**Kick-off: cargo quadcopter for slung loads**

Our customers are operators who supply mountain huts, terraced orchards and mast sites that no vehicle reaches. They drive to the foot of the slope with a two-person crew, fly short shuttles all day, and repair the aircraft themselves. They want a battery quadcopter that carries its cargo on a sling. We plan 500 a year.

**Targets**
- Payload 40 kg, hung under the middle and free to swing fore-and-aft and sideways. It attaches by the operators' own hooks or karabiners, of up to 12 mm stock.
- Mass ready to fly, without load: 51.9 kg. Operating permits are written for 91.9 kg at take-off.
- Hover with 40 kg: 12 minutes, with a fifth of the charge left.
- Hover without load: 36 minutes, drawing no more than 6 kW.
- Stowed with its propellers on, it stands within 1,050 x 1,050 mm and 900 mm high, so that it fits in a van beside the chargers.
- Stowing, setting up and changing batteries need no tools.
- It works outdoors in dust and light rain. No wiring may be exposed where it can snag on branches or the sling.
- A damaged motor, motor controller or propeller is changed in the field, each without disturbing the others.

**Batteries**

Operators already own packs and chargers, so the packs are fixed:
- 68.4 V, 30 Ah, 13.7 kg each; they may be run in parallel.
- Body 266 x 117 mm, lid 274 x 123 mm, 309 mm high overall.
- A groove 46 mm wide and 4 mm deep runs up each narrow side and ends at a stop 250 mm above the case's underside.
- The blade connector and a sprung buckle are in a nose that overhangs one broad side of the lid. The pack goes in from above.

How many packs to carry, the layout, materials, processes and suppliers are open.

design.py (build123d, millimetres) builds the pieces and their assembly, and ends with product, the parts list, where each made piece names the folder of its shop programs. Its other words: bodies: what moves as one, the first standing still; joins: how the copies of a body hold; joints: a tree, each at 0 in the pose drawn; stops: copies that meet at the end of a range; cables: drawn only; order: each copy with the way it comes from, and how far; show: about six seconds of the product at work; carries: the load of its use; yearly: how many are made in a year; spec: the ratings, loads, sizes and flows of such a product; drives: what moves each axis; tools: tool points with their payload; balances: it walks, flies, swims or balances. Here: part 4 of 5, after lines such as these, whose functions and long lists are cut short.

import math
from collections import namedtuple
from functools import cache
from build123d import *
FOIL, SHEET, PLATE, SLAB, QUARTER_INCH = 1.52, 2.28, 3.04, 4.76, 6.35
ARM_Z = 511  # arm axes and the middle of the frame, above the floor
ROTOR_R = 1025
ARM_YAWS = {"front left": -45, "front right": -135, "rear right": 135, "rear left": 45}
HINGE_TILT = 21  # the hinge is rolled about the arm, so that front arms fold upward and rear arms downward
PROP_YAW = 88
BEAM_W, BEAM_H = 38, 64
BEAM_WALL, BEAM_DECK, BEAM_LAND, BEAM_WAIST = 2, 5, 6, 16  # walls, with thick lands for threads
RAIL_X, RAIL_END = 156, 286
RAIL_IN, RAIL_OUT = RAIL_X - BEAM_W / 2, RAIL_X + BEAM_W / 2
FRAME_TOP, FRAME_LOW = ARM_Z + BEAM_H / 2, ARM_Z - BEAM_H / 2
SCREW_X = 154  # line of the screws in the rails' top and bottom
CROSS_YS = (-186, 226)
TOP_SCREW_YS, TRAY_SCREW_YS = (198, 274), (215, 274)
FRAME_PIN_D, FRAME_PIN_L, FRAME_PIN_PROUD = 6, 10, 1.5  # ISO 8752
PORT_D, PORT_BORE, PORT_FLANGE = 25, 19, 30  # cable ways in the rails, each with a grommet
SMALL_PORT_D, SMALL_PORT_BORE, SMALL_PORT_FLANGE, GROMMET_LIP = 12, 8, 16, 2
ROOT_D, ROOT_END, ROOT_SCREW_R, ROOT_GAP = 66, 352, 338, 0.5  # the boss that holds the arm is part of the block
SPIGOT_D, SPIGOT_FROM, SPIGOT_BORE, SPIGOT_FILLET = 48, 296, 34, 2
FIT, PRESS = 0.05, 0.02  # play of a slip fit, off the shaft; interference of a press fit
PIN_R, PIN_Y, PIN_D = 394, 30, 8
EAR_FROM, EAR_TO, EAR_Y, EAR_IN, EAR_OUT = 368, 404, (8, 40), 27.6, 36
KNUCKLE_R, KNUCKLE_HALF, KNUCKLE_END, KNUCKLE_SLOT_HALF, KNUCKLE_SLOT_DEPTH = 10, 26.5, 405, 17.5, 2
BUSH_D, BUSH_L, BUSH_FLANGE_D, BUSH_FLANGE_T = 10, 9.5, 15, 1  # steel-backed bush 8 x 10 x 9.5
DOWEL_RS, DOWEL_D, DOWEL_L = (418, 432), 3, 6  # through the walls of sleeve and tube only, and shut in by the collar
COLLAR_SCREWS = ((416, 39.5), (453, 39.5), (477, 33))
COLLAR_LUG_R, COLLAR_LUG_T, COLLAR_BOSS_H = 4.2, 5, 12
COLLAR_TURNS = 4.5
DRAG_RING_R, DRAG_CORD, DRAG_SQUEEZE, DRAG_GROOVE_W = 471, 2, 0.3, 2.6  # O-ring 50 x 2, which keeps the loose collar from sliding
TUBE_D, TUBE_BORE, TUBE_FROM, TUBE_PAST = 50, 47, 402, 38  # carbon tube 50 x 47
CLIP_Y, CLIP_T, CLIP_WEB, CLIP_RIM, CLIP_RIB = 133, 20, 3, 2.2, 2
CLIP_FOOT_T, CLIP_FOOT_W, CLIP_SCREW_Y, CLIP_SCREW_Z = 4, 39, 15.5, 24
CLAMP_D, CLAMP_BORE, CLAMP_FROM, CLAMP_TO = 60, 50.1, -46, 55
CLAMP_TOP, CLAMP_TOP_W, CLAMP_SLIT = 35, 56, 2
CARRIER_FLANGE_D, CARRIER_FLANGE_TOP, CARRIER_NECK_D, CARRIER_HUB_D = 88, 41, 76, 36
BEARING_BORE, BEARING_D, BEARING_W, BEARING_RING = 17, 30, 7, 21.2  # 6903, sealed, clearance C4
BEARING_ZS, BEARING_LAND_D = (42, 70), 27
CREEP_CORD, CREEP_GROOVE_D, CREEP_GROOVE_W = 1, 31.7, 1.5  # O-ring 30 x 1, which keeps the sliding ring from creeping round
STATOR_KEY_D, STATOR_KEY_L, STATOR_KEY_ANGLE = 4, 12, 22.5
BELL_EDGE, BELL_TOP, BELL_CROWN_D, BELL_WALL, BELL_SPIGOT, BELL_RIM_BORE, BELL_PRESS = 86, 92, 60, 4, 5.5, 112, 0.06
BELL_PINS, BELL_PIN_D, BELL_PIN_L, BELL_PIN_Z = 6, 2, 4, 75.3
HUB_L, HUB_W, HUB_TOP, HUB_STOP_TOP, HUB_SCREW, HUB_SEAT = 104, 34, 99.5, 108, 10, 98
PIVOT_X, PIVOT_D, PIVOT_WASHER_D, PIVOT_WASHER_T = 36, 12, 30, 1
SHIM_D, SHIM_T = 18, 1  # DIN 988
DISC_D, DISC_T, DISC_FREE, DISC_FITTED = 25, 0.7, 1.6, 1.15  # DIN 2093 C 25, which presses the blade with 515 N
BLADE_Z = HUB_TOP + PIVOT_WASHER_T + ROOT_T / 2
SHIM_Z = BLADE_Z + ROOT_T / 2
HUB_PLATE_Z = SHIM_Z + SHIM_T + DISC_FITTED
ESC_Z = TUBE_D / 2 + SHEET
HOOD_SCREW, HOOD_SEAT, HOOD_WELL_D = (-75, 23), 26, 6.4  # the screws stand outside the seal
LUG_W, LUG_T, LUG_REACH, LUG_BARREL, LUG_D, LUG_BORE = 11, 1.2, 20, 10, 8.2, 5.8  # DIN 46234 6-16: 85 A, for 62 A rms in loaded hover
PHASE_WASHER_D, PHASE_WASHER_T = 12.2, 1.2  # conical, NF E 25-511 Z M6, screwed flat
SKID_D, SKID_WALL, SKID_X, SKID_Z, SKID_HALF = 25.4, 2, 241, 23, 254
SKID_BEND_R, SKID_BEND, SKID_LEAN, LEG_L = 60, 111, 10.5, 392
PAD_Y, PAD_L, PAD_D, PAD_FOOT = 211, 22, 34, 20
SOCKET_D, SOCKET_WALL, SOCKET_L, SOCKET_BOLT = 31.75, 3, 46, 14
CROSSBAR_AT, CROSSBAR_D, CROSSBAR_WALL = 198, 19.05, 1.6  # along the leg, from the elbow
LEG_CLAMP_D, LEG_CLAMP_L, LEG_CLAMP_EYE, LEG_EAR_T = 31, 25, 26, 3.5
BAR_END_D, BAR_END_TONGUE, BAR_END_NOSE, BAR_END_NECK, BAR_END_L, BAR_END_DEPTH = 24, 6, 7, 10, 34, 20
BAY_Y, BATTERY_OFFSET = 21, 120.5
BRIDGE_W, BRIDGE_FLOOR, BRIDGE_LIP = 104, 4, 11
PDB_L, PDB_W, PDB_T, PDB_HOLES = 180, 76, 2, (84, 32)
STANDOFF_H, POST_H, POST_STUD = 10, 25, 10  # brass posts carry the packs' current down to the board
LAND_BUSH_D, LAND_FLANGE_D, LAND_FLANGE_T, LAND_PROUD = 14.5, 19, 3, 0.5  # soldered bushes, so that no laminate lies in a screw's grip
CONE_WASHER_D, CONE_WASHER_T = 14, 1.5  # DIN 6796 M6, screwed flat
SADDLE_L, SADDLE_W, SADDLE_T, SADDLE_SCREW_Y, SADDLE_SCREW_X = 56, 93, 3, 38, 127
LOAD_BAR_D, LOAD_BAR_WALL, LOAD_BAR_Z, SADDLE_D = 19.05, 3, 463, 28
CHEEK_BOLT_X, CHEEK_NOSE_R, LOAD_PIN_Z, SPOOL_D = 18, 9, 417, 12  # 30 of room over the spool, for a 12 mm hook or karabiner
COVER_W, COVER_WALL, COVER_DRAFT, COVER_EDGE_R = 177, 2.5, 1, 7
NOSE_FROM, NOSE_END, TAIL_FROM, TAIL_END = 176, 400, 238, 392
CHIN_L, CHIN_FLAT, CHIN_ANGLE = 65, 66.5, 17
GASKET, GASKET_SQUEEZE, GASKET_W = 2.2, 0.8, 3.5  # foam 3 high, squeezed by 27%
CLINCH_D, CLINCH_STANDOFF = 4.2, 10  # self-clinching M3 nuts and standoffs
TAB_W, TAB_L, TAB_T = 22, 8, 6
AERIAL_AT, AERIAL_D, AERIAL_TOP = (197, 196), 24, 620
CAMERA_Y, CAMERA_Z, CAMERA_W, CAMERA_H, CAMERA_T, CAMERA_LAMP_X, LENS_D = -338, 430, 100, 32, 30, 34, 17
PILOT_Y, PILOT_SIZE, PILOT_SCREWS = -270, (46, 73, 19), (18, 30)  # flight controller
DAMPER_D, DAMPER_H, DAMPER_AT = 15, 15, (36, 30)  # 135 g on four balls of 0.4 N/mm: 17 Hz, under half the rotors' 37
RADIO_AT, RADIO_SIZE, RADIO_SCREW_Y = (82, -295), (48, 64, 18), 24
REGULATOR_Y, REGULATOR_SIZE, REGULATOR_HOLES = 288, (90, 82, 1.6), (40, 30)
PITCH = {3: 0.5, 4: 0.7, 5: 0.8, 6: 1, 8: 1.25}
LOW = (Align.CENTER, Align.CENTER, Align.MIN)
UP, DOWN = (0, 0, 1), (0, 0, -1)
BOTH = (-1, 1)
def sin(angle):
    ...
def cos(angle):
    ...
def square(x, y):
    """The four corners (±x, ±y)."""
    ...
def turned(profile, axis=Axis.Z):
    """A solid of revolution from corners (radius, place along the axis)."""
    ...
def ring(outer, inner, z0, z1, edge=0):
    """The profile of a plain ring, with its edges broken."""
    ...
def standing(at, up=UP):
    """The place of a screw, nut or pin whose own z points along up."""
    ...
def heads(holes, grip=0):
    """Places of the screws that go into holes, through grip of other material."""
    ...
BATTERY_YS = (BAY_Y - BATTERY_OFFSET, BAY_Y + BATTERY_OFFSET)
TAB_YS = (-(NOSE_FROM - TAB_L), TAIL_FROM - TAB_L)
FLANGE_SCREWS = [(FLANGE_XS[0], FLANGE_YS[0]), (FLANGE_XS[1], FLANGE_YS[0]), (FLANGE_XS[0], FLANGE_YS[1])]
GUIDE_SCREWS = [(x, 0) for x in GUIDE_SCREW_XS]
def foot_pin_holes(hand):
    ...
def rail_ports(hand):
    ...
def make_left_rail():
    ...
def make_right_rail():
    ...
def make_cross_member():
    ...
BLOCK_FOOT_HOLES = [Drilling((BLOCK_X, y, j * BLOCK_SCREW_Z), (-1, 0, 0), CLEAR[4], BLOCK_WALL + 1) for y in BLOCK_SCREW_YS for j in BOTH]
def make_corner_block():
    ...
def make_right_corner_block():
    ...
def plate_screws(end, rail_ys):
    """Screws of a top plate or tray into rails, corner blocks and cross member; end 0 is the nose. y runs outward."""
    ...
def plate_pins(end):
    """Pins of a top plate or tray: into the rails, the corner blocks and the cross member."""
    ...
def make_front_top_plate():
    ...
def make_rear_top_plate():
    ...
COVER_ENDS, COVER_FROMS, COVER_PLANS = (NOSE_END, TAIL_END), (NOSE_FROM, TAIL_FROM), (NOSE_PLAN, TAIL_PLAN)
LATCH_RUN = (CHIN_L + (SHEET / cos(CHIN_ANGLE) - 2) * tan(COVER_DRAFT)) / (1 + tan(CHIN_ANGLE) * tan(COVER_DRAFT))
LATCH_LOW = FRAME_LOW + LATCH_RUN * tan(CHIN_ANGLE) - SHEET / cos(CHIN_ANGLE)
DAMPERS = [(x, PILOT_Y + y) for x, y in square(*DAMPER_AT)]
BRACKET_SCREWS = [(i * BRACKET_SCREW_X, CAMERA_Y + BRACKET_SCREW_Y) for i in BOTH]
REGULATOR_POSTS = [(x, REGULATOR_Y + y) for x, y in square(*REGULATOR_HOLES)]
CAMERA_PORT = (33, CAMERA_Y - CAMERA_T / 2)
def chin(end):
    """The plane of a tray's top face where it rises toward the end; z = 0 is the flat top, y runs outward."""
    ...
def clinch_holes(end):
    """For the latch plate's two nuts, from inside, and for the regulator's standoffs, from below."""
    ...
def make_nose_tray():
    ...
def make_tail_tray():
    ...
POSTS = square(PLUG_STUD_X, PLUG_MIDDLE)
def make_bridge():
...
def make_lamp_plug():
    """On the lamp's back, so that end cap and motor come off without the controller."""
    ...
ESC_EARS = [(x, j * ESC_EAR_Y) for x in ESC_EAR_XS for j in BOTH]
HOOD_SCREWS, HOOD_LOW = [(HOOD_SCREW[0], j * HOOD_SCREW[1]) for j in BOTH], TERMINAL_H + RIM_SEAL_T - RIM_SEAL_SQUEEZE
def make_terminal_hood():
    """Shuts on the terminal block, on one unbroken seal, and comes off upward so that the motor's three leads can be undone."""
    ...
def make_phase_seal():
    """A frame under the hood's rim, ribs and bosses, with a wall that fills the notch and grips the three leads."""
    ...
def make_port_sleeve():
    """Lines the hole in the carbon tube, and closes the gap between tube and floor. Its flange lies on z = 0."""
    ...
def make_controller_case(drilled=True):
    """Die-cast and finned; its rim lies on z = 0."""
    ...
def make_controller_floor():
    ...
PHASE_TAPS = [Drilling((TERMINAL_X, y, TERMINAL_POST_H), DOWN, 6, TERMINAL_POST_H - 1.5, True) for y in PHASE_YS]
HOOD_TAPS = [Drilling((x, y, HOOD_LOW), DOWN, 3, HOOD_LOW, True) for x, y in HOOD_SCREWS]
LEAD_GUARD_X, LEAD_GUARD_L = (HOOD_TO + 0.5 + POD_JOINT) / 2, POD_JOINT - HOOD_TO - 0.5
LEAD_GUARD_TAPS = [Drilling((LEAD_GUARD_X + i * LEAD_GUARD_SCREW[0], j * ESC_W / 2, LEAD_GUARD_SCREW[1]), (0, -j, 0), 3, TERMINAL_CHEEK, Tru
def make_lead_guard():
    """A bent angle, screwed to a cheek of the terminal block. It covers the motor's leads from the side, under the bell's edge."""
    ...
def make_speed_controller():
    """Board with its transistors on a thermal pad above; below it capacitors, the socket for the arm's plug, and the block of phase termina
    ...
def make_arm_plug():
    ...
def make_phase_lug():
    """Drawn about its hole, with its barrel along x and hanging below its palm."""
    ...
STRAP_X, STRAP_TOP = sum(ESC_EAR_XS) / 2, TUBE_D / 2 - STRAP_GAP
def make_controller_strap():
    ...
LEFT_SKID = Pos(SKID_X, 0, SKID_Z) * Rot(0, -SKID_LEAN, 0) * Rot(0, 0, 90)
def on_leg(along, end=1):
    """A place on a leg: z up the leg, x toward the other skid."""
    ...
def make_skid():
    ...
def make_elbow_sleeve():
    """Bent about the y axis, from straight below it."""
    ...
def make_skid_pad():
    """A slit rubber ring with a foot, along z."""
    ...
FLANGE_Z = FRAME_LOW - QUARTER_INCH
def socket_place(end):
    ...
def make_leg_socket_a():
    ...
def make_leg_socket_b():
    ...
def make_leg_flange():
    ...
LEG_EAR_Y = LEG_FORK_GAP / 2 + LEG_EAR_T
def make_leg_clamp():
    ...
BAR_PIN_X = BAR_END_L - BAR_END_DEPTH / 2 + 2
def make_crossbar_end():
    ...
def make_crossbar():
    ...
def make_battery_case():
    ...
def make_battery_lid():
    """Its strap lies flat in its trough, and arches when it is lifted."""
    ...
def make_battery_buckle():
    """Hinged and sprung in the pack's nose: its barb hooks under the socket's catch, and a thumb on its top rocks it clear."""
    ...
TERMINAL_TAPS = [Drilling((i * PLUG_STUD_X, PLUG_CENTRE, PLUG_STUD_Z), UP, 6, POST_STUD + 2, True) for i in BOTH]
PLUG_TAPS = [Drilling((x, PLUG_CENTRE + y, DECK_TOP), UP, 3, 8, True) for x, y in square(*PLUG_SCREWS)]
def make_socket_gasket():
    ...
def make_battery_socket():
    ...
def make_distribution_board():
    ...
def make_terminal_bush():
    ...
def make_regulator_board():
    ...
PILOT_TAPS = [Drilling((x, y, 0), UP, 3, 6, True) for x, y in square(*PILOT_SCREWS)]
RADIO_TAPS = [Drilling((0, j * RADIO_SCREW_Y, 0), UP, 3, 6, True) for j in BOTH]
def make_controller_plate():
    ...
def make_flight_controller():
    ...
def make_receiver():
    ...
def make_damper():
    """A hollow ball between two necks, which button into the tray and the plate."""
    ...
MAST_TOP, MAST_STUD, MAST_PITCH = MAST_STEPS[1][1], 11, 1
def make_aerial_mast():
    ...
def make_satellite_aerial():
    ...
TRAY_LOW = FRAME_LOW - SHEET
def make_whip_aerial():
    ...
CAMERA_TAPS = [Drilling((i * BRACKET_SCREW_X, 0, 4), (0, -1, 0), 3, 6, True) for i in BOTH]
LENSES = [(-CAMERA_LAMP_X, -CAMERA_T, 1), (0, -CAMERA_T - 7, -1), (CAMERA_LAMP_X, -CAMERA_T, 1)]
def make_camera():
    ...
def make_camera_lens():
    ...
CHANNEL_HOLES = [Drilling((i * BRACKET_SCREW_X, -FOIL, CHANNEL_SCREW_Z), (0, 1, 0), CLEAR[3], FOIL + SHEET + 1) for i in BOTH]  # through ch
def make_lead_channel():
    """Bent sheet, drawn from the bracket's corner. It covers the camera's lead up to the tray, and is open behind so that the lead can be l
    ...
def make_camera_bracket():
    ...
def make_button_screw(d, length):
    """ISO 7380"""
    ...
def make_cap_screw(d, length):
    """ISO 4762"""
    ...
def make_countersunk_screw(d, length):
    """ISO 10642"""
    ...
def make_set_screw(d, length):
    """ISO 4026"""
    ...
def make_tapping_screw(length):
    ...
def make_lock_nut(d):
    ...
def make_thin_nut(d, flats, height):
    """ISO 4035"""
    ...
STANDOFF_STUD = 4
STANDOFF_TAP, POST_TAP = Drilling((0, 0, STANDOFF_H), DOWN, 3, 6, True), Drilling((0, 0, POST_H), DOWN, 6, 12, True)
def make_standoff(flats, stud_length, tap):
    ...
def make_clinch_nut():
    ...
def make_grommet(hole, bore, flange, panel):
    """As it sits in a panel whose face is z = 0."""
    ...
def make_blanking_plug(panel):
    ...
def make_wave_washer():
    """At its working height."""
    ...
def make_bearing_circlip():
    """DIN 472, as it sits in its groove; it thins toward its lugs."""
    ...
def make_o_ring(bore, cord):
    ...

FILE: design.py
def make_disc_spring():
    """Drawn unloaded, with its inner edge on z = 0."""
    inner, cone = PIVOT_D / 2 + 0.1, DISC_FREE - DISC_T
    with BuildPart() as part:
        add(turned([(inner, 0), (DISC_D / 2, cone), (DISC_D / 2, DISC_FREE), (inner, DISC_T)]))
    return part.part


def make_spring_pin(d, length):
    """ISO 8752, as it sits in its hole"""
    with BuildPart() as part:
        add(turned([(0.3 * d, 0), (0.4 * d, 0), (d / 2, 0.2 * d), (d / 2, length - 0.2 * d), (0.4 * d, length), (0.3 * d, length)]))
        Box(0.12 * d, d, length, align=(Align.CENTER, Align.MIN, Align.MIN), mode=Mode.SUBTRACT)
    return part.part


def make_ring(outer, inner, height):
    """A washer, or one ring of a bearing."""
    with BuildPart() as part:
        add(turned(ring(outer, inner, 0, height)))
    return part.part


def make_dowel(d, length):
    """ISO 2338, m6"""
    with BuildPart() as part:
        Cylinder((d + PRESS / 2) / 2, length, align=LOW)
        chamfer(part.edges().filter_by(GeomType.CIRCLE), 0.1 * d)
    return part.part


def make_tube_plug():
    bore = LOAD_BAR_D / 2 - LOAD_BAR_WALL + PRESS
    with BuildPart() as part:
        ribs = [p for z in (-10, -7, -4) for p in ((bore - 1, z), (bore, z + 1), (bore, z + 2), (bore - 1, z + 2))]
        add(turned([(0, -10), *ribs, (bore - 1, 0), (LOAD_BAR_D / 2, 0), (LOAD_BAR_D / 2, 2, 1), (0, 2)]))
    return part.part


def make_hinge_bush():
    with BuildPart() as part:
        add(turned([(PIN_D / 2, BUSH_FLANGE_T - BUSH_L), (BUSH_D / 2 + PRESS, BUSH_FLANGE_T - BUSH_L), (BUSH_D / 2 + PRESS, 0), (BUSH_FLANGE_D / 2, 0), (BUSH_FLANGE_D / 2, BUSH_FLANGE_T), (PIN_D / 2, BUSH_FLANGE_T)]))
    return part.part


# ---------------------------------------------------------------- places

ARM_NAMES = list(ARM_YAWS)
HINGE_ROLLS = (HINGE_TILT, 180 - HINGE_TILT, -HINGE_TILT, 180 + HINGE_TILT)
SPINS = (1, -1, 1, -1)  # anticlockwise from above, or not: two of each, so that their torques cancel
ARMS = [Location((0, 0, ARM_Z), yaw) for yaw in ARM_YAWS.values()]
HINGES = [arm * Rot(roll, 0, 0) for arm, roll in zip(ARMS, HINGE_ROLLS)]
PINS = [hinge * Pos(PIN_R, PIN_Y) * Rot(180 * (cos(roll) < 0), 0, 0) for hinge, roll in zip(HINGES, HINGE_ROLLS)]
PODS = [arm * Pos(ROTOR_R, 0) for arm in ARMS]
PROPS = [pod * Rot(0, 0, PROP_YAW) for pod in PODS]
PIVOTS = [prop * Rot(0, 0, turn) * Pos(PIVOT_X, 0) for prop in PROPS for turn in (0, 180)]
CORNERS = [Location((0, 0, ARM_Z), turn) for turn in ((180, 0, 0), (0, 0, 180), (0, 180, 0), (0, 0, 0))]
SIDES = [Location(), Rot(0, 0, 180)]
ENDS = [Rot(0, 0, 180), Location()]
RAILS = [Pos(i * RAIL_X, 0, ARM_Z) for i in (1, -1)]
CLIPS = [side * Pos(RAIL_OUT, 0, ARM_Z) * Rot(90 * j, 0, 0) * Pos(0, 0, -CLIP_Y * i) for side, i in zip(SIDES, (1, -1)) for j in (1, -1)]
CAPS = [pod * Location(Plane.YZ.offset(CLAMP_TO)) for pod in PODS]
CASES = [pod * Pos(0, 0, ESC_Z) for pod in PODS]
BAYS = [Pos(0, BATTERY_YS[0]), Pos(0, BATTERY_YS[1]) * Rot(0, 0, 180)]
GUIDES = [Pos(0, y, FRAME_TOP) * side for y in BATTERY_YS for side in SIDES]
MIDDLE = Pos(0, BAY_Y, FRAME_LOW)
SADDLES = [MIDDLE * side for side in SIDES]
HANGER = Pos(0, BAY_Y, LOAD_BAR_Z) * Rot(90, 0, 0)
HANGER_HALF = LOAD_BAR_D / 2 + PLATE
SKIDS = [side * LEFT_SKID for side in SIDES]
LEG_CLAMPS = [skid * on_leg(CROSSBAR_AT, end) for skid in SKIDS for end in BOTH]
BAR_ENDS = [Location(Plane(origin=(c * Pos(LEG_CLAMP_EYE, 0)).position, x_dir=(-math.copysign(1, c.position.X), 0, 0), z_dir=Plane(c).y_dir.cross(Vector(1, 0, 0)))) for c in LEG_CLAMPS]
LEG_CLAMP_BOLTS = [c * Rot(-90, 0, 0) for c in LEG_CLAMPS]
SOCKET_BOLTS = [skid * on_leg(LEG_L - SOCKET_BOLT, end) * Rot(-90 * end, 0, 0) for skid in SKIDS for end in BOTH]
LATCHES = [end * Location(Plane(origin=(0, y - CHIN_L + LATCH_RUN, LATCH_LOW), x_dir=(-1, 0, 0), z_dir=(0, cos(COVER_DRAFT), sin(COVER_DRAFT)))) for end, y in zip(ENDS, COVER_ENDS)]
PDB = MIDDLE * Pos(0, 0, BRIDGE_FLOOR + STANDOFF_H)
REGULATOR = Pos(0, REGULATOR_Y, TRAY_LOW + CLINCH_STANDOFF) * Rot(0, 0, 180)
PILOT = Pos(0, PILOT_Y, FRAME_LOW + DAMPER_H + SHEET)
RADIOS = [Pos(i * RADIO_AT[0], RADIO_AT[1], FRAME_LOW) for i in BOTH]
AERIALS = [Pos(i * AERIAL_AT[0], -AERIAL_AT[1]) for i in BOTH]
CAMERA = Pos(0, CAMERA_Y, CAMERA_Z)
BRACKET = Pos(0, CAMERA_Y, TRAY_LOW)
FLIP = Rot(180, 0, 0)


def above(points, z):
    return [Pos(x, y, z) for x, y in points]


def below(points, z):
    return [Pos(x, y, z) * FLIP for x, y in points]


def each(frames, places):
    return [frame * place for frame in frames for place in places]


def raised(frames, z):
    return each(frames, [Pos(0, 0, z)])


AT = {
    "Left rail": RAILS[:1], "Right rail": RAILS[1:],
    "Rail grommet": [rail * place for rail, hand in zip(RAILS, (1, -1)) for place in heads(rail_ports(hand))],
    "Cross member": [Pos(0, y, ARM_Z) * Rot(0, 0, 90) for y in CROSS_YS],
    "Corner block": [CORNERS[0], CORNERS[3]], "Right corner block": CORNERS[1:3],
    "Corner screw": each(CORNERS, heads(BLOCK_FOOT_HOLES)),
    "Block pin": [rail * place for rail, hand in zip(RAILS, (1, -1)) for place in heads(foot_pin_holes(hand), -FRAME_PIN_L / 2)],
    "Top plate pin": [ENDS[end] * p for end in (0, 1) for p in above(plate_pins(end), COVER_SEAT + FRAME_PIN_PROUD - FRAME_PIN_L)],
    "Tray pin": [ENDS[end] * p for end in (0, 1) for p in below(plate_pins(end), TRAY_LOW - FRAME_PIN_PROUD + FRAME_PIN_L)],
    "Front top plate": raised(ENDS[:1], FRAME_TOP), "Rear top plate": raised(ENDS[1:], FRAME_TOP),
    "Top plate screw": [ENDS[end] * p for end in (0, 1) for p in above(plate_screws(end, TOP_SCREW_YS), COVER_SEAT)],
    "Aerial plug": above([(i * AERIAL_AT[0], AERIAL_AT[1]) for i in BOTH], COVER_SEAT),
    "Nose tray": raised(ENDS[:1], FRAME_LOW), "Tail tray": raised(ENDS[1:], FRAME_LOW),
    "Latch nut": [ENDS[end] * Pos(0, 0, FRAME_LOW) * p for end in (0, 1) for p in heads(clinch_holes(end)[:2])],
    "Regulator standoff": above(REGULATOR_POSTS, TRAY_LOW),
    "Camera grommet": [ENDS[0] * Pos(0, 0, FRAME_LOW) * chin(0).location * Pos(-CAMERA_PORT[0], CHIN_L - NOSE_END - CAMERA_PORT[1])],
    "Tray screw": [ENDS[end] * p for end in (0, 1) for p in below(plate_screws(end, TRAY_SCREW_YS), TRAY_LOW)],
    "Bridge": [MIDDLE], "Saddle": SADDLES,
    "Saddle screw": each(SADDLES, below(SADDLE_SCREWS, -SADDLE_T)),
    "Load bar": [Pos(0, BAY_Y, LOAD_BAR_Z)],
    "Tube plug": each(SADDLES, [standing((RAIL_OUT, 0, LOAD_BAR_Z - FRAME_LOW), (1, 0, 0))]),
    "Bar bolt": each([HANGER], above([(i * SCREW_X, 0) for i in BOTH], SADDLE_D / 2)), "Bar nut": each([HANGER], below([(i * SCREW_X, 0) for i in BOTH], -SADDLE_D / 2)),
    "Hanger cheek": [HANGER * Pos(0, 0, z) for z in (-HANGER_HALF, LOAD_BAR_D / 2)],
    "Hanger bolt": each([HANGER], above([(i * CHEEK_BOLT_X, 0) for i in BOTH], HANGER_HALF)),
    "Hanger nut": each([HANGER], below([(i * CHEEK_BOLT_X, 0) for i in BOTH], -HANGER_HALF)),
    "Load spool": [HANGER * Pos(0, LOAD_PIN_Z - LOAD_BAR_Z, -LOAD_BAR_D / 2)],
    "Load bolt": [HANGER * Pos(0, LOAD_PIN_Z - LOAD_BAR_Z, HANGER_HALF)],
    "Load nut": [HANGER * Pos(0, LOAD_PIN_Z - LOAD_BAR_Z, -HANGER_HALF) * FLIP],
    "Standoff": each([PDB], above(square(*PDB_HOLES), -STANDOFF_H)),
    "Distribution board": [PDB], "Regulator board": [REGULATOR],
    "Board screw": each([PDB], above(square(*PDB_HOLES), PDB_T)) + each([REGULATOR], above(square(*REGULATOR_HOLES), REGULATOR_SIZE[2])),
    "Deck": raised([MIDDLE], BEAM_H), "Deck gasket": each([MIDDLE], above([(0, j * (BRIDGE_W - GASKET_W) / 2) for j in BOTH], BEAM_H - GASKET)),
    "Deck screw": each([MIDDLE], above(DECK_SCREWS, BEAM_H + SHEET)),
    "Battery socket": BAYS, "Socket gasket": BAYS,
    "Terminal bush": each([PDB], above(POSTS, 0)), "Power post": each([PDB], below(POSTS, PDB_T + LAND_FLANGE_T + POST_H)),
    "Post washer": each([PDB], below(POSTS, -LAND_PROUD)), "Post screw": each([PDB], below(POSTS, -LAND_PROUD - CONE_WASHER_T)), "Access plug": each([MIDDLE], below(POSTS, 0)),
    "Socket screw": each(BAYS, heads(PLUG_TAPS, SHEET)),
    "Battery guide": GUIDES,
    "Guide screw": each(GUIDES, above(GUIDE_SCREWS, GUIDE_H)),
    "Battery case": BAYS, "Battery lid": BAYS, "Battery buckle": BAYS,
    "Arm clip": CLIPS, "Clip liner": CLIPS,
    "Clip screw": each(CLIPS, [standing((CLIP_FOOT_T + 0.05, y, z), (1, 0, 0)) for y, z in CLIP_SCREWS]),
    "Skid": SKIDS,
    "Elbow sleeve": each(SKIDS, [side * Pos(SKID_HALF, 0, SKID_BEND_R) for side in SIDES]),
    "Skid pad": [Pos(x, y, SKID_Z) * Rot(90, 0, 0) for x, y in square(SKID_X, PAD_Y)[::-1]],
    "Leg socket A": [side * socket_place(1) for side in SIDES], "Leg socket B": [side * socket_place(-1) for side in SIDES],
    "Leg flange": each(SIDES, [Pos(0, 0, FRAME_LOW) * FLIP, Pos(0, 0, FLANGE_Z)]),
    "Flange screw": each(SIDES, below([(x, j * y) for j in BOTH for x, y in FLANGE_SCREWS], FLANGE_Z)),
    "Socket bolt": raised(SOCKET_BOLTS, SOCKET_D / 2), "Socket nut": each(SOCKET_BOLTS, below([(0, 0)], -SOCKET_D / 2)),
    "Leg clamp": LEG_CLAMPS,
    "Leg clamp bolt": raised(LEG_CLAMP_BOLTS, LEG_CLAMP_D / 2), "Leg clamp nut": each(LEG_CLAMP_BOLTS, below([(0, 0)], -LEG_CLAMP_D / 2)),
    "Eye bolt": each(LEG_CLAMP_BOLTS, above([(LEG_CLAMP_EYE, 0)], LEG_EAR_Y)), "Eye nut": each(LEG_CLAMP_BOLTS, below([(LEG_CLAMP_EYE, 0)], -LEG_EAR_Y)),
    "Crossbar end": BAR_ENDS,
    "Crossbar": [Location(Plane(origin=(0, p.position.Y, p.position.Z), x_dir=(1, 0, 0), z_dir=Plane(p).z_dir)) for p in BAR_ENDS[:2]],
    "Crossbar pin": each(BAR_ENDS, [standing((BAR_PIN_X, -BAR_END_D / 2, 0), (0, 1, 0))]),
    "Hinge base": HINGES, "Cable liner": HINGES,
    "Root screw": each(HINGES, heads(ROOT_TAPS, (ROOT_D - SPIGOT_D) / 2)), "Base screw": each(HINGES, heads(BASE_HOLES)),
    "Hinge sleeve": HINGES,
    "Hinge bush": each(PINS, [Pos(0, 0, KNUCKLE_HALF), FLIP * Pos(0, 0, KNUCKLE_HALF)]),
    "Hinge pin": raised(PINS, EAR_OUT),
    "Hinge washer": each(PINS, below([(0, 0)], -EAR_OUT)), "Hinge nut": each(PINS, below([(0, 0)], -EAR_OUT - 1.6)),
    "Arm tube A": [ARMS[0], ARMS[3]], "Arm tube B": [ARMS[1], ARMS[2]],
    "Tube dowel": each(HINGES, heads(DOWEL_HOLES, -DOWEL_L)),
    "Lock collar half": each(HINGES, [Location(), FLIP]), "Detent spring": each(HINGES, [Location(), FLIP]),
    "Drag ring": each(HINGES, [standing((DRAG_RING_R, 0, 0), (1, 0, 0))]),
    "Collar screw": each(each(HINGES, [Location(), FLIP]), above(COLLAR_SCREWS, COLLAR_LUG_T)),
    "Motor clamp": PODS,
    "Pinch screw": each(PODS, heads(PINCH_HOLES)),
    "Clamp set screw": each(PODS, heads(CLAMP_SET_HOLES, -0.2)),
    "End cap": CAPS, "Position lamp": CAPS, "Lamp plug": CAPS,
    "Stator carrier": PODS,
    "Carrier screw": each(PODS, heads(CARRIER_TAPS, CARRIER_FLANGE_TOP - CLAMP_TOP)),
    "Bearing outer ring": each(PODS, [Pos(0, 0, z) for z in BEARING_ZS]), "Bearing inner ring": each(PODS, [Pos(0, 0, z) for z in BEARING_ZS]),
    "Bearing circlip": raised(PODS, CIRCLIP_Z), "Creep ring": raised(PODS, CREEP_Z),
    "Wave washer": raised(PODS, WAVE_Z), "Stator key": each(PODS, above([STATOR_KEY_AT], STATOR_KEY_Z)), "Stator stack": PODS, "Stator windings": PODS,
    "Motor shaft": PROPS, "Bearing spacer": PROPS, "Shaft retainer": PROPS,
    "Retainer screw": each(PROPS, below([(0, 0)], RETAINER_LOW)),
    "Flux ring": PROPS, "Magnet set": PROPS, "Bell top": PROPS, "Propeller hub": PROPS,
    "Bell pin": each(PROPS, heads(BELL_PIN_HOLES, -BELL_PIN_L)), "Bell screw": each(PROPS, above(BELL_SCREWS, BELL_TOP - 0.02)),
    "Hub screw": each(PROPS, above(HUB_SCREWS, HUB_SEAT)),
    "Pivot sleeve": PIVOTS,
    "Blade washer": raised(PIVOTS, HUB_TOP), "Blade shim": raised(PIVOTS, SHIM_Z), "Blade spring": raised(PIVOTS, SHIM_Z + SHIM_T),
    **{f"{hand} {piece}": raised(PIVOTS[k:k + 2] + PIVOTS[k + 4:k + 6], BLADE_Z) for hand, k in (("Anticlockwise", 0), ("Clockwise", 2)) for piece in ("bush", "blade")},
    "Hub plate": raised(PROPS, HUB_PLATE_Z),
    "Blade screw": each(PIVOTS, below([(0, 0)], BELL_TOP + 0.03)),
    "Controller case": CASES, "Speed controller": CASES, "Controller floor": raised(PODS, TUBE_D / 2), "Controller strap": PODS,
    "Phase seal": CASES, "Port sleeve": CASES, "Arm plug": CASES,

    "Phase lug": each(CASES, [Pos(h.at) for h in PHASE_TAPS]), "Phase washer": each(CASES, heads(PHASE_TAPS, LUG_T)), "Phase screw": each(CASES, heads(PHASE_TAPS, LUG_T + PHASE_WASHER_T)),
    "Terminal hood": CASES, "Hood screw": each(CASES, above(HOOD_SCREWS, HOOD_SEAT)),
    "Lead guard": each(CASES, each([Pos(LEAD_GUARD_X, 0)], SIDES)), "Lead guard screw": each(CASES, heads(LEAD_GUARD_TAPS, SHEET)),
    "Strap screw": each(PODS, below(ESC_EARS, STRAP_TOP - FOIL)),
    "Damper": above(DAMPERS, FRAME_LOW),
    "Controller plate": raised([PILOT], -SHEET), "Flight controller": [PILOT],
    "Satellite receiver": RADIOS[:1], "Radio receiver": RADIOS[1:],
    "Instrument screw": each([PILOT], heads(PILOT_TAPS, SHEET)) + each(RADIOS, heads(RADIO_TAPS, SHEET)) + each([CAMERA], heads(CAMERA_TAPS, SHEET)),
    "Aerial mast": raised(AERIALS, COVER_SEAT), "Mast nut": each(AERIALS, below([(0, 0)], FRAME_TOP)), "Satellite aerial": raised(AERIALS, COVER_SEAT + MAST_TOP),
    "Whip aerial": raised(AERIALS, TRAY_LOW), "Whip nut": raised(AERIALS, FRAME_LOW),
    "Camera": [CAMERA], "Camera lens": [CAMERA * standing(p, (0, -1, 0)) for p in LENSES], "Camera bracket": [BRACKET], "Lead channel": [BRACKET],
    "Bracket screw": below(BRACKET_SCREWS, TRAY_LOW - SHEET) + each([BRACKET], heads(CHANNEL_HOLES)),
    "Bracket nut": above(BRACKET_SCREWS, FRAME_LOW) + each([BRACKET], [standing((h.at[0], SHEET, h.at[2]), h.along) for h in CHANNEL_HOLES]),
    "Nose gasket": ENDS[:1], "Tail gasket": ENDS[1:], "Nose cover": ENDS[:1], "Tail cover": ENDS[1:], "Tail blank": ENDS[1:],
    "Cover screw": above([(i * SCREW_X, y) for y in TAB_YS for i in BOTH], COVER_SEAT + TAB_T),
    "Latch plate": LATCHES,
    "Latch screw": each(LATCHES, heads(LATCH_HOLES)),
}


def copies(name, piece):
    return [place * piece for place in AT[name]]


if __name__ == "__main__":
    assembly = Compound(children=[
        *copies("Left rail", make_left_rail()),  # Left rail
        *copies("Right rail", make_right_rail()),  # Right rail
        *copies("Rail grommet", make_grommet(PORT_D, PORT_BORE, PORT_FLANGE, BEAM_WALL)),  # Rail grommet
        *copies("Cross member", make_cross_member()),  # Cross member
        *copies("Corner block", make_corner_block()),  # Corner block
        *copies("Right corner block", make_right_corner_block()),  # Right corner block
        *copies("Corner screw", make_button_screw(4, 10)),  # Corner screw
        *copies("Block pin", make_spring_pin(FRAME_PIN_D, FRAME_PIN_L)),  # Block pin
        *copies("Top plate pin", make_spring_pin(FRAME_PIN_D, FRAME_PIN_L)),  # Top plate pin
        *copies("Tray pin", make_spring_pin(FRAME_PIN_D, FRAME_PIN_L)),  # Tray pin
        *copies("Front top plate", make_front_top_plate()),  # Front top plate
        *copies("Rear top plate", make_rear_top_plate()),  # Rear top plate
        *copies("Top plate screw", make_button_screw(4, 10)),  # Top plate screw
        *copies("Aerial plug", make_blanking_plug(PLATE)),  # Aerial plug
        *copies("Nose tray", make_nose_tray()),  # Nose tray
        *copies("Tail tray", make_tail_tray()),  # Tail tray
        *copies("Latch nut", make_clinch_nut()),  # Latch nut
        *copies("Regulator standoff", make_ring(CLINCH_D, 3, CLINCH_STANDOFF)),  # Regulator standoff
        *copies("Camera grommet", make_grommet(SMALL_PORT_D, SMALL_PORT_BORE, SMALL_PORT_FLANGE, SHEET)),  # Camera grommet
        *copies("Tray screw", make_button_screw(4, 10)),  # Tray screw
        *copies("Bridge", make_bridge()),  # Bridge
        *copies("Saddle", make_saddle()),  # Saddle
        *copies("Saddle screw", make_button_screw(4, 8)),  # Saddle screw
        *copies("Load bar", make_load_bar()),  # Load bar
        *copies("Tube plug", make_tube_plug()),  # Tube plug
        *copies("Bar bolt", make_cap_screw(5, 40)),  # Bar bolt
        *copies("Bar nut", make_lock_nut(5)),  # Bar nut
        *copies("Hanger cheek", make_hanger_cheek()),  # Hanger cheek
        *copies("Hanger bolt", make_cap_screw(5, 35)),  # Hanger bolt
        *copies("Hanger nut", make_lock_nut(5)),  # Hanger nut
        *copies("Load spool", make_load_spool()),  # Load spool
        *copies("Load bolt", make_cap_screw(8, 40)),  # Load bolt
        *copies("Load nut", make_lock_nut(8)),  # Load nut
        *copies("Standoff", make_standoff(5.5, STANDOFF_STUD, STANDOFF_TAP)),  # Standoff
        *copies("Distribution board", make_distribution_board()),  # Distribution board
        *copies("Terminal bush", make_terminal_bush()),  # Terminal bush
        *copies("Regulator board", make_regulator_board()),  # Regulator board
        *copies("Board screw", make_button_screw(3, 6)),  # Board screw
        *copies("Deck", make_deck()),  # Deck
        *copies("Deck gasket", make_deck_gasket()),  # Deck gasket
        *copies("Deck screw", make_button_screw(4, 8)),  # Deck screw
        *copies("Battery socket", make_battery_socket()),  # Battery socket
        *copies("Socket gasket", make_socket_gasket()),  # Socket gasket
        *copies("Power post", make_standoff(10, POST_STUD, POST_TAP)),  # Power post
        *copies("Post washer", make_ring(CONE_WASHER_D, 6.4, CONE_WASHER_T)),  # Post washer
        *copies("Post screw", make_button_screw(6, 16)),  # Post screw
        *copies("Access plug", make_blanking_plug(BRIDGE_FLOOR)),  # Access plug
        *copies("Socket screw", make_button_screw(3, 8)),  # Socket screw
        *copies("Battery guide", make_battery_guide()),  # Battery guide
        *copies("Guide screw", make_button_screw(4, 25)),  # Guide screw
        *copies("Battery case", make_battery_case()),  # Battery case
        *copies("Battery lid", make_battery_lid()),  # Battery lid
        *copies("Battery buckle", make_battery_buckle()),  # Battery buckle
        *copies("Arm clip", make_arm_clip()),  # Arm clip
        *copies("Clip liner", make_clip_liner()),  # Clip liner
        *copies("Clip screw", make_button_screw(4, 10)),  # Clip screw
        *copies("Skid", make_skid()),  # Skid
        *copies("Elbow sleeve", make_elbow_sleeve()),  # Elbow sleeve
        *copies("Skid pad", make_skid_pad()),  # Skid pad
        *copies("Leg socket A", make_leg_socket_a()),  # Leg socket A
        *copies("Leg socket B", make_leg_socket_b()),  # Leg socket B
        *copies("Leg flange", make_leg_flange()),  # Leg flange
        *copies("Flange screw", make_button_screw(4, 12)),  # Flange screw
        *copies("Socket bolt", make_button_screw(4, 40)),  # Socket bolt
        *copies("Socket nut", make_lock_nut(4)),  # Socket nut
        *copies("Leg clamp", make_leg_clamp()),  # Leg clamp
        *copies("Leg clamp bolt", make_button_screw(4, 40)),  # Leg clamp bolt
        *copies("Leg clamp nut", make_lock_nut(4)),  # Leg clamp nut
        *copies("Eye bolt", make_button_screw(4, 20)),  # Eye bolt
        *copies("Eye nut", make_lock_nut(4)),  # Eye nut
        *copies("Crossbar end", make_crossbar_end()),  # Crossbar end
        *copies("Crossbar", make_crossbar()),  # Crossbar
        *copies("Crossbar pin", make_spring_pin(3, 24)),  # Crossbar pin
        *copies("Hinge base", make_hinge_base()),  # Hinge base
        *copies("Cable liner", make_cable_liner()),  # Cable liner
        *copies("Root screw", make_button_screw(4, 14)),  # Root screw
        *copies("Base screw", make_button_screw(4, 14)),  # Base screw
        *copies("Hinge sleeve", make_hinge_sleeve()),  # Hinge sleeve
        *copies("Hinge bush", make_hinge_bush()),  # Hinge bush
        *copies("Hinge pin", make_hinge_pin()),  # Hinge pin
        *copies("Hinge washer", make_ring(12, 6.4, 1.6)),  # Hinge washer
        *copies("Hinge nut", make_lock_nut(6)),  # Hinge nut
        *copies("Arm tube A", make_arm_tube_a()),  # Arm tube A
        *copies("Arm tube B", make_arm_tube_b()),  # Arm tube B
        *copies("Tube dowel", make_dowel(DOWEL_D, DOWEL_L)),  # Tube dowel
        *copies("Lock collar half", make_lock_collar_half()),  # Lock collar half
        *copies("Detent spring", make_detent_spring()),  # Detent spring
        *copies("Drag ring", make_o_ring(TUBE_D, DRAG_CORD)),  # Drag ring
        *copies("Collar screw", make_tapping_screw(16)),  # Collar screw
        *copies("Motor clamp", make_motor_clamp()),  # Motor clamp
        *copies("Pinch screw", make_cap_screw(4, 16)),  # Pinch screw
        *copies("Clamp set screw", make_set_screw(4, 6)),  # Clamp set screw
        *copies("End cap", make_end_cap()),  # End cap
        *copies("Position lamp", make_position_lamp()),  # Position lamp
        *copies("Lamp plug", make_lamp_plug()),  # Lamp plug
        *copies("Stator carrier", make_stator_carrier()),  # Stator carrier
        *copies("Carrier screw", make_cap_screw(5, 14)),  # Carrier screw
        *copies("Bearing outer ring", make_ring(BEARING_D, BEARING_RING + 0.5, BEARING_W)),  # Bearing outer ring
        *copies("Bearing inner ring", make_ring(BEARING_RING, BEARING_BORE, BEARING_W)),  # Bearing inner ring
        *copies("Bearing circlip", make_bearing_circlip()),  # Bearing circlip
        *copies("Creep ring", make_o_ring(BEARING_D, CREEP_CORD)),  # Creep ring
        *copies("Wave washer", make_wave_washer()),  # Wave washer
        *copies("Stator key", make_dowel(STATOR_KEY_D, STATOR_KEY_L)),  # Stator key
        *copies("Stator stack", make_stator_stack()),  # Stator stack
        *copies("Stator windings", make_stator_windings()),  # Stator windings
        *copies("Motor shaft", make_motor_shaft()),  # Motor shaft
        *copies("Bearing spacer", make_bearing_spacer()),  # Bearing spacer
        *copies("Shaft retainer", make_shaft_retainer()),  # Shaft retainer
        *copies("Retainer screw", make_cap_screw(6, 16)),  # Retainer screw
        *copies("Flux ring", make_flux_ring()),  # Flux ring
        *copies("Magnet set", make_magnet_set()),  # Magnet set
        *copies("Bell top", make_bell_top()),  # Bell top
        *copies("Bell pin", make_spring_pin(BELL_PIN_D, BELL_PIN_L)),  # Bell pin
        *copies("Bell screw", make_countersunk_screw(4, 10)),  # Bell screw
        *copies("Propeller hub", make_propeller_hub()),  # Propeller hub
        *copies("Hub screw", make_cap_screw(5, 16)),  # Hub screw
        *copies("Pivot sleeve", make_pivot_sleeve()),  # Pivot sleeve
        *copies("Blade washer", make_ring(PIVOT_WASHER_D, PIVOT_D + 0.2, PIVOT_WASHER_T)),  # Blade washer
        *copies("Blade shim", make_ring(SHIM_D, PIVOT_D, SHIM_T)),  # Blade shim
        *copies("Blade spring", make_disc_spring()),  # Blade spring
        *copies("Anticlockwise bush", make_blade_bush()),  # Anticlockwise bush
        *copies("Clockwise bush", make_blade_bush()),  # Clockwise bush
        *copies("Anticlockwise blade", make_anticlockwise_blade()),  # Anticlockwise blade
        *copies("Clockwise blade", make_clockwise_blade()),  # Clockwise blade
        *copies("Hub plate", make_hub_plate()),  # Hub plate
        *copies("Blade screw", make_countersunk_screw(6, 16)),  # Blade screw
        *copies("Controller case", make_controller_case()),  # Controller case
        *copies("Speed controller", make_speed_controller()),  # Speed controller
        *copies("Arm plug", make_arm_plug()),  # Arm plug
        *copies("Phase lug", make_phase_lug()),  # Phase lug
        *copies("Phase washer", make_ring(PHASE_WASHER_D, 6.1, PHASE_WASHER_T)),  # Phase washer
        *copies("Phase screw", make_button_screw(6, 12)),  # Phase screw
        *copies("Terminal hood", make_terminal_hood()),  # Terminal hood
        *copies("Hood screw", make_cap_screw(3, 25)),  # Hood screw
        *copies("Lead guard", make_lead_guard()),  # Lead guard
        *copies("Lead guard screw", make_button_screw(3, 6)),  # Lead guard screw
        *copies("Controller floor", make_controller_floor()),  # Controller floor
        *copies("Controller strap", make_controller_strap()),  # Controller strap
        *copies("Phase seal", make_phase_seal()),  # Phase seal
        *copies("Port sleeve", make_port_sleeve()),  # Port sleeve
        *copies("Strap screw", make_cap_screw(3, 10)),  # Strap screw
        *copies("Damper", make_damper()),  # Damper
        *copies("Controller plate", make_controller_plate()),  # Controller plate
        *copies("Flight controller", make_flight_controller()),  # Flight controller
        *copies("Satellite receiver", make_receiver()),  # Satellite receiver
        *copies("Radio receiver", make_receiver()),  # Radio receiver
        *copies("Instrument screw", make_button_screw(3, 6)),  # Instrument screw
        *copies("Aerial mast", make_aerial_mast()),  # Aerial mast
        *copies("Mast nut", make_thin_nut(12, 18, 6)),  # Mast nut
        *copies("Satellite aerial", make_satellite_aerial()),  # Satellite aerial
        *copies("Whip aerial", make_whip_aerial()),  # Whip aerial
        *copies("Whip nut", make_thin_nut(6, 10, 3)),  # Whip nut
        *copies("Camera", make_camera()),  # Camera
        *copies("Camera lens", make_camera_lens()),  # Camera lens
        *copies("Camera bracket", make_camera_bracket()),  # Camera bracket
        *copies("Lead channel", make_lead_channel()),  # Lead channel
        *copies("Bracket screw", make_button_screw(3, 10)),  # Bracket screw
        *copies("Bracket nut", make_lock_nut(3)),  # Bracket nut
        *copies("Nose gasket", make_nose_gasket()),  # Nose gasket
        *copies("Tail gasket", make_tail_gasket()),  # Tail gasket
        *copies("Nose cover", make_nose_cover()),  # Nose cover
        *copies("Tail cover", make_tail_cover()),  # Tail cover
        *copies("Tail blank", make_tail_blank()),  # Tail blank
        *copies("Cover screw", make_button_screw(4, 16)),  # Cover screw
        *copies("Latch plate", make_latch_plate()),  # Latch plate
        *copies("Latch screw", make_button_screw(3, 8)),  # Latch screw
    ])


# ---------------------------------------------------------------- product

ANODISED, BLACK, NYLON, YELLOW, CARBON = "#2b2b2d anodised", "#2b2b2d paint", "#28282a plastic", "#f5e926 plastic", "#3c3c3e plastic"
BATTERY = "lithium battery pack 18S 68.4 V 30 Ah with protection board, thermistor, fuse and switch"
STATOR = "wound brushless motor stator 111 x 22, 60 rpm/V, 80 V 150 A"
TUBE = "carbon fibre tube 50 x 47, cut and drilled"
BLADE = "folding propeller blade 48 x 17.5 inch, {}, carbon-filled nylon with a moulded-in 12 mm brass bush, sold in balanced pairs"
SEAL_STRIP = "self-adhesive closed-cell EPDM foam seal strip 3.5 x 3, off the roll"
CAMERA_UNIT = "camera with two LED lamps 12 V 6 W"
LAMP_UNIT = "LED position lamp 12 V 2 W with a latching two-pin plug at its back"
CONTROLLER = "potted sensorless speed controller board 18S 80 V 150 A with 12 V lamp output, M6 phase terminals and a keyed, latching supply and signal plug"


def made(folder, material, finish, **more):
    return {"folder": folder, "material": material, "finish": finish, **more}


def unit(name, material, finish, grams, **more):
    return {"bought": name, "material": material, "finish": finish, "grams": grams, **more}


def xyz(v):
    return [round(c, 4) for c in v]


def tapped(holes):
    return [{"male": False, "d": h.d, "pitch": PITCH[h.d], "from": xyz(h.at), "to": xyz(Vector(h.at) + Vector(h.along) * h.depth)} for h in holes]


def stud(d, z0, z1, pitch=None):
    return {"male": True, "d": d, "pitch": pitch or PITCH[d], "from": [0, 0, z0], "to": [0, 0, z1]}


PIECES = {
    "Left rail": made("left_rail", "aluminium 6061-T6", ANODISED),
    "Right rail": made("right_rail", "aluminium 6061-T6", ANODISED),
    "Rail grommet": unit("rubber grommet for a 25 mm hole, 25 x 19, 2 mm panel", "rubber", "black rubber", 3, flexible=True),
    "Cross member": made("cross_member", "aluminium 6061-T6", ANODISED),
    "Corner block": made("corner_block", "aluminium 6061-T6", ANODISED),
    "Right corner block": made("right_corner_block", "aluminium 6061-T6", ANODISED),
    "Corner screw": {"bought": "ISO7380 M4x10", "finish": "stainless steel"},
    **{name: unit("slotted spring pin ISO 8752 6 x 10, heavy duty, 26.04 kN", "spring steel", "blackened steel", 1.3) for name in ("Block pin", "Top plate pin", "Tray pin")},
    "Front top plate": made("front_top_plate", "aluminium 5052-H32", ANODISED),
    "Rear top plate": made("rear_top_plate", "aluminium 5052-H32", ANODISED),
    "Top plate screw": {"bought": "ISO7380 M4x10", "finish": "stainless steel"},
    "Aerial plug": unit("rubber blanking plug for a 16 mm hole, 3 mm panel", "rubber", "black rubber", 1.2, flexible=True),
    "Nose tray": made("nose_tray", "aluminium 5052-H32", ANODISED),
    "Tail tray": made("tail_tray", "aluminium 5052-H32", ANODISED),
    "Latch nut": {"bought": "CLINCH M3"},
    "Regulator standoff": {"bought": "STANDOFF M3x10"},
    "Camera grommet": unit("rubber grommet for a 12 mm hole, 12 x 8, 2 mm panel", "rubber", "black rubber", 0.9, flexible=True),
    "Tray screw": {"bought": "ISO7380 M4x10", "finish": "stainless steel"},
    "Bridge": made("bridge", "aluminium 6061-T6", ANODISED),
    "Saddle": made("saddle", "aluminium 6061-T6", ANODISED),
    "Saddle screw": {"bought": "ISO7380 M4x8", "finish": "stainless steel"},
    "Load bar": made("load_bar", "aluminium 6061-T6", ANODISED),
    "Tube plug": unit("ribbed plastic plug for tube 19 x 3", "LDPE", NYLON, 1.5),
    "Bar bolt": {"bought": "ISO4762 M5x40", "finish": "blackened steel"},
    "Bar nut": {"bought": "ISO7040 M5", "finish": "stainless steel"},
    "Hanger cheek": made("hanger_cheek", "stainless steel 304", "stainless steel"),
    "Hanger bolt": {"bought": "ISO4762 M5x35", "finish": "blackened steel"},
    "Hanger nut": {"bought": "ISO7040 M5", "finish": "stainless steel"},
    "Load spool": made("load_spool", "stainless steel 304", "stainless steel"),
    "Load bolt": {"bought": "ISO4762 M8x40", "finish": "blackened steel"},
    "Load nut": {"bought": "ISO7040 M8", "finish": "stainless steel"},
    "Standoff": unit("male-female hexagon standoff M3 x 10 + 4, 5.5 across flats, brass", "brass", "brass", 2, threads=[*tapped([STANDOFF_TAP]), stud(3, -0.75, -STANDOFF_STUD)]),
    "Distribution board": made("distribution_board", "FR4", "green"),
    "Terminal bush": made("terminal_bush", "brass C360", "tin"),
    "Regulator board": made("regulator_board", "FR4", "green"),
    "Board screw": {"bought": "ISO7380 M3x6", "finish": "stainless steel"},
    "Deck": made("deck", "aluminium 5052-H32", ANODISED),
    "Deck gasket": unit(SEAL_STRIP, "foam", "black rubber", 1),
    "Deck screw": {"bought": "ISO7380 M4x8", "finish": "stainless steel"},
    "Battery socket": unit("battery blade socket 100 V 300 A with floating contacts, CAN and presence pins", "PBT with gold-plated copper", NYLON, 190, threads=tapped(PLUG_TAPS + TERMINAL_TAPS)),
    "Socket gasket": unit(SEAL_STRIP, "foam", "black rubber", 1),
    "Power post": unit("male-female hexagon standoff M6 x 25 + 10, 10 across flats, brass", "brass", "brass", 18, threads=[*tapped([POST_TAP]), stud(6, -1.5, -POST_STUD)]),
    "Post washer": unit("conical spring washer DIN 6796 M6, 6.4 x 14 x 1.5, 8.6 kN", "spring steel", "zinc steel", 1.4),
    "Post screw": {"bought": "ISO7380 M6x16", "finish": "stainless steel"},
    "Access plug": unit("rubber blanking plug for a 16 mm hole, 4 mm panel", "rubber", "black rubber", 1.3, flexible=True),
    "Socket screw": {"bought": "ISO7380 M3x8", "finish": "stainless steel"},
    "Battery guide": made("battery_guide", "PA6-GF30", NYLON),
    "Guide screw": {"bought": "ISO7380 M4x25", "finish": "stainless steel"},
    "Battery case": unit(BATTERY, "lithium polymer cells in an aluminium case", "#454547 paint", 12900),
    "Battery lid": unit(BATTERY, "PC", "#7b7b7d plastic", 800),
    "Battery buckle": unit(BATTERY, "PC", "#7b7b7d plastic", 5),
    "Arm clip": made("arm_clip", "PA6-GF30", NYLON),
    "Clip liner": made("clip_liner", "rubber EPDM", "black rubber"),
    "Clip screw": {"bought": "ISO7380 M4x10", "finish": "stainless steel"},
    "Skid": made("skid", "aluminium 6061-T6", ANODISED),
    "Elbow sleeve": made("elbow_sleeve", "foam", "black rubber"),
    "Skid pad": made("skid_pad", "rubber EPDM", "black rubber"),
    "Leg socket A": made("leg_socket_a", "aluminium 6061-T6", ANODISED),
    "Leg socket B": made("leg_socket_b", "aluminium 6061-T6", ANODISED),
    "Leg flange": made("leg_flange", "aluminium 6061-T6", ANODISED),
    "Flange screw": {"bought": "ISO7380 M4x12", "finish": "stainless steel"},
    "Socket bolt": {"bought": "ISO7380 M4x40", "finish": "stainless steel"},
    "Socket nut": {"bought": "ISO10511 M4", "finish": "stainless steel"},
    "Leg clamp": made("leg_clamp", "aluminium 6061-T6", ANODISED),
    "Leg clamp bolt": {"bought": "ISO7380 M4x40", "finish": "stainless steel"},
    "Leg clamp nut": {"bought": "ISO10511 M4", "finish": "stainless steel"},
    "Eye bolt": {"bought": "ISO7380 M4x20", "finish": "stainless steel"},
    "Eye nut": {"bought": "ISO10511 M4", "finish": "stainless steel"},
    "Crossbar end": made("crossbar_end", "aluminium 6061-T6", ANODISED),
    "Crossbar": made("crossbar", "aluminium 6061-T6", ANODISED),
    "Crossbar pin": unit("slotted spring pin ISO 8752 3 x 24, heavy duty, 6.32 kN", "spring steel", "blackened steel", 0.8, flexible=True),
    "Hinge base": made("hinge_base", "aluminium 7075-T6", ANODISED),
    "Cable liner": made("cable_liner", "acetal (POM)", NYLON),
    "Root screw": {"bought": "ISO7380 M4x14", "finish": "stainless steel"},
    "Base screw": {"bought": "ISO7380 M4x14", "finish": "stainless steel"},
    "Hinge sleeve": made("hinge_sleeve", "aluminium 6061-T6", ANODISED),
    "Hinge bush": unit("flanged composite bush 8 x 10 x 9.5, flange 15", "mild steel strip with sintered bronze and PTFE lining", "tin-plated steel", 2.75),
    "Hinge pin": made("hinge_pin", "stainless steel 420", "stainless steel"),
    "Hinge washer": {"bought": "ISO7089 M6"},
    "Hinge nut": {"bought": "ISO7040 M6", "finish": "stainless steel"},
    "Arm tube A": unit(TUBE, "carbon fibre", CARBON, 235),
    "Arm tube B": unit(TUBE, "carbon fibre", CARBON, 235),
    "Tube dowel": {"bought": "ISO2338 3x6"},
    "Lock collar half": made("lock_collar_half", "PA6-GF30", NYLON),
    "Detent spring": made("detent_spring", "stainless spring steel 301", "stainless steel", flexible=True),
    "Drag ring": {"bought": "ORING 50x2"},
    "Collar screw": {"bought": "TAPPING 3.5x16", "finish": "stainless steel"},
    "Motor clamp": made("motor_clamp", "aluminium 6061-T6", ANODISED),
    "Pinch screw": {"bought": "ISO4762 M4x16", "finish": "blackened steel"},
    "Clamp set screw": {"bought": "ISO4026 M4x6", "finish": "blackened steel"},
    "End cap": made("end_cap", "PA6-GF30", NYLON),
    "Position lamp": unit(LAMP_UNIT, "PC", "#505052 plastic", 8),
    "Lamp plug": unit(LAMP_UNIT, "PA6", NYLON, 1),
    "Stator carrier": made("stator_carrier", "aluminium 6061-T6", ANODISED),
    "Carrier screw": {"bought": "ISO4762 M5x14", "finish": "blackened steel"},
    "Bearing outer ring": {"bought": "BEARING 6903"},
    "Bearing inner ring": {"bought": "BEARING 6903"},
    "Bearing circlip": unit("bore circlip DIN 472 30 x 1.2, groove 31.4 x 1.3", "spring steel", "blackened spring steel", 1.95, flexible=True),
    "Creep ring": {"bought": "ORING 30x1"},
    "Wave washer": unit("wave spring washer for a 30 mm bearing, 29.6 x 24.7 x 0.4, 45 N", "spring steel", "bright steel", 0.66, flexible=True),
    "Stator key": {"bought": "ISO2338 4x12"},
    "Stator stack": unit(STATOR, "laminated silicon steel", "steel", 560),
    "Stator windings": unit(STATOR, "copper", "copper", 300),
    "Motor shaft": made("motor_shaft", "stainless steel 420", "stainless steel"),
    "Bearing spacer": made("bearing_spacer", "aluminium 6061-T6", "aluminium"),
    "Shaft retainer": made("shaft_retainer", "stainless steel 303", "stainless steel"),
    "Retainer screw": {"bought": "ISO4762 M6x16", "finish": "zinc steel"},
    "Flux ring": made("flux_ring", "mild steel S235", BLACK),
    "Magnet set": unit("rotor magnet set for brushless motor 111 x 22, 42 neodymium arcs", "neodymium", "nickel", 115),
    "Bell top": made("bell_top", "aluminium 6061-T6", ANODISED),
    "Bell pin": unit("slotted spring pin ISO 8752 2 x 4, heavy duty, 2.82 kN", "spring steel", "blackened steel", 0.06, flexible=True),
    "Bell screw": {"bought": "ISO10642 M4x10", "finish": "blackened steel"},
    "Propeller hub": made("propeller_hub", "aluminium 7075-T6", ANODISED),
    "Hub screw": {"bought": "ISO4762 M5x16", "finish": "blackened steel"},
    "Pivot sleeve": made("pivot_sleeve", "stainless steel 303", "stainless steel"),
    "Blade washer": unit("glass-filled ptfe thrust washer 12.2 x 30 x 1", "PTFE", "dark grey plastic", 1.3),
    "Blade shim": unit("shim ring 12 x 18 x 1, stainless steel, DIN 988", "stainless spring steel 301", "stainless steel", 1.1),
    "Blade spring": unit("disc spring DIN 2093 C, 25 x 12.2 x 0.7, 600 N, stainless", "stainless spring steel 301", "stainless steel", 2.05, flexible=True),
    "Anticlockwise bush": unit(BLADE.format("anticlockwise"), "brass", "brass", 14),
    "Clockwise bush": unit(BLADE.format("clockwise"), "brass", "brass", 14),
    "Anticlockwise blade": unit(BLADE.format("anticlockwise"), "carbon-filled nylon PA66-CF30", "#3a3a3c plastic", 206),
    "Clockwise blade": unit(BLADE.format("clockwise"), "carbon-filled nylon PA66-CF30", "#3a3a3c plastic", 206),
    "Hub plate": made("hub_plate", "aluminium 7075-T6", ANODISED),
    "Blade screw": {"bought": "ISO10642 M6x16", "finish": "blackened steel"},
    "Controller case": made("controller_case", "aluminium A380", BLACK),
    "Speed controller": unit(CONTROLLER, "FR4", NYLON, 170, threads=tapped(PHASE_TAPS + HOOD_TAPS + LEAD_GUARD_TAPS)),
    "Arm plug": unit(CONTROLLER, "PA6", YELLOW, 10),
    "Phase lug": unit("tinned copper ring terminal DIN 46234 6-16, 16 mm2, M6", "copper", "tin", 3.4),
    "Phase washer": unit("conical contact washer NF E 25-511 Z M6, 6.1 x 12.2 x 1.2", "spring steel", "zinc steel", 0.8),
    "Phase screw": {"bought": "ISO7380 M6x12", "finish": "stainless steel"},
    "Terminal hood": made("terminal_hood", "PA6-GF30", NYLON),
    "Hood screw": {"bought": "ISO4762 M3x25", "finish": "blackened steel"},
    "Lead guard": made("lead_guard", "aluminium 5052-H32", ANODISED),
    "Lead guard screw": {"bought": "ISO7380 M3x6", "finish": "stainless steel"},
    "Controller floor": made("controller_floor", "aluminium 5052-H32", ANODISED),
    "Controller strap": made("controller_strap", "aluminium 5052-H32", ANODISED),
    "Phase seal": made("phase_seal", "rubber EPDM", "black rubber"),
    "Port sleeve": made("port_sleeve", "rubber EPDM", "black rubber"),
    "Strap screw": {"bought": "ISO4762 M3x10", "finish": "blackened steel"},
    "Damper": unit("hollow silicone damping ball 15 x 15 for 7 mm holes, 0.4 N/mm", "silicone", "black rubber", 1.4, flexible=True),
    "Controller plate": made("controller_plate", "aluminium 5052-H32", ANODISED),
    "Flight controller": unit("flight controller 5 V 3 W with inertial sensors and barometer", "aluminium", "dark grey paint", 90, threads=tapped(PILOT_TAPS)),
    "Satellite receiver": unit("dual-aerial satellite receiver 5 V 1.5 W", "aluminium", "dark grey paint", 70, threads=tapped(RADIO_TAPS)),
    "Radio receiver": unit("radio control and video link 12 V 4 W", "aluminium", "dark grey paint", 75, threads=tapped(RADIO_TAPS)),
    "Instrument screw": {"bought": "ISO7380 M3x6", "finish": "stainless steel"},
    "Aerial mast": made("aerial_mast", "aluminium 6061-T6", ANODISED),
    "Mast nut": {"bought": "ISO4035 M12x1"},
    "Satellite aerial": unit("helical satellite aerial, M8 stud", "PC", NYLON, 20, threads=[stud(8, 0, -8)]),
    "Whip aerial": unit("whip aerial 2.4 GHz, M6 stud", "TPU", NYLON, 10, threads=[stud(6, 0, 8)]),
    "Whip nut": {"bought": "ISO4035 M6"},
    "Camera": unit(CAMERA_UNIT, "aluminium", "#1c1c1d paint", 110, threads=tapped(CAMERA_TAPS)),
    "Camera lens": unit(CAMERA_UNIT, "glass", "#c8c8cc plastic", 2),
    "Camera bracket": made("camera_bracket", "aluminium 5052-H32", ANODISED),
    "Lead channel": made("lead_channel", "aluminium 5052-H32", ANODISED),
    "Bracket screw": {"bought": "ISO7380 M3x10", "finish": "stainless steel"},
    "Bracket nut": {"bought": "ISO10511 M3", "finish": "stainless steel"},
    "Nose gasket": unit(SEAL_STRIP, "foam", "black rubber", 4),
    "Tail gasket": unit(SEAL_STRIP, "foam", "black rubber", 3),
    "Nose cover": made("nose_cover", "PC-ABS", YELLOW),
    "Tail cover": made("tail_cover", "PC-ABS", YELLOW),
    "Tail blank": made("tail_blank", "PC-ABS", NYLON),
    "Cover screw": {"bought": "ISO7380 M4x16", "finish": "stainless steel"},
    "Latch plate": made("latch_plate", "PC-ABS", NYLON),
    "Latch screw": {"bought": "ISO7380 M3x8", "finish": "stainless steel"},
}


def named(names, k=0, of=1):
    """The copies of pieces (names parted by commas), or the k-th of so many equal shares of them."""
    return [f"{name}-{n + 1}" for name in names.split(", ") for n in range(k * len(AT[name]) // of, (k + 1) * len(AT[name]) // of)]


def place(copy):
    name, _, number = copy.rpartition("-")
    return AT[name][int(number) - 1]


def spot(frame, point=(0, 0, 0)):
    return xyz((frame * Pos(point)).position)


def way(frame, direction=UP):
    return xyz((Location((0, 0, 0), frame.orientation) * Pos(direction)).position.normalized())


def put(names, direction=UP, travel=40):
    """Steps for copies that each come from a direction in their own coordinates; those that come the same way go together."""
    steps = {}
    for copy in named(names) if isinstance(names, str) else names:
        steps.setdefault(tuple(round(c, 3) + 0.0 for c in way(place(copy), direction)), []).append(copy)
    return [{"put": batch, "from": way(place(batch[0]), direction), "travel": travel} for batch in steps.values()]


def group(name, first, steps, direction=None, travel=100, **more):
    """Built aside on its first copy, then brought in from a direction in that copy's coordinates."""
    return [{"group": name, "steps": [{"put": [first]}, *steps]}, {"put": ["@" + name], "from": way(place(first), direction or UP), "travel": travel, **more}]


def pairs(first, second, how):
    return [[a, b, how] for a, b in zip(named(first), named(second))]


OUT, IN, SIDE = (1, 0, 0), (-1, 0, 0), (0, 1, 0)
TUBES = ["Arm tube A-1", "Arm tube B-1", "Arm tube B-2", "Arm tube A-2"]
BLOCKS = ["Corner block-1", "Right corner block-1", "Right corner block-2", "Corner block-2"]
BLADES, BUSHES = [[copy for k in range(2) for copy in named(f"Anticlockwise {piece}, Clockwise {piece}", k, 2)] for piece in ("blade", "bush")]
PINNED = ["Left rail-1", "Right rail-1", *BLOCKS[:2], *["Cross member-1"] * 2, "Right rail-1", "Left rail-1", *BLOCKS[2:], *["Cross member-2"] * 2]
LINERS = ["Clip liner-1", "Clip liner-3", "Clip liner-4", "Clip liner-2"]
SOCKETS = ["Leg socket B-1", "Leg socket A-1", "Leg socket B-2", "Leg socket A-2"]
PACKS = ("front battery", "rear battery")
ARM_PIECES = ("Hinge sleeve, Hinge bush, Tube dowel, Motor clamp, Pinch screw, Clamp set screw, End cap, Position lamp, Lamp plug, Stator carrier, Carrier screw, Bearing outer ring, Bearing circlip, Creep ring, Wave washer, Stator key, "
              "Stator stack, Stator windings, Controller case, Speed controller, Arm plug, Phase lug, Phase washer, Phase screw, Phase seal, Terminal hood, Hood screw, Lead guard, Lead guard screw, Port sleeve, Controller floor, Controller strap, Strap screw")
ROTOR_PIECES = ("Motor shaft, Bearing inner ring, Bearing spacer, Shaft retainer, Retainer screw, Flux ring, Magnet set, Bell top, Bell pin, Bell screw, "
                "Propeller hub, Hub screw, Pivot sleeve, Blade washer, Blade shim, Blade spring, Hub plate, Blade screw")
UNLOCKED = 360 * COLLAR_TURNS
SPLAYS = (3, 0, 5.5, 2)  # folded blades lie along their arm, just clear of aerial and hinge
STOWED = [{f"{arm} lock": UNLOCKED, f"{arm} blade 1": 90 + spin * splay, f"{arm} blade 2": -90 + spin * splay} for arm, spin, splay in zip(ARM_NAMES, SPINS, SPLAYS)]

bodies, joints, stops, drives = {"frame": ["Left rail-1"]}, [], [], []
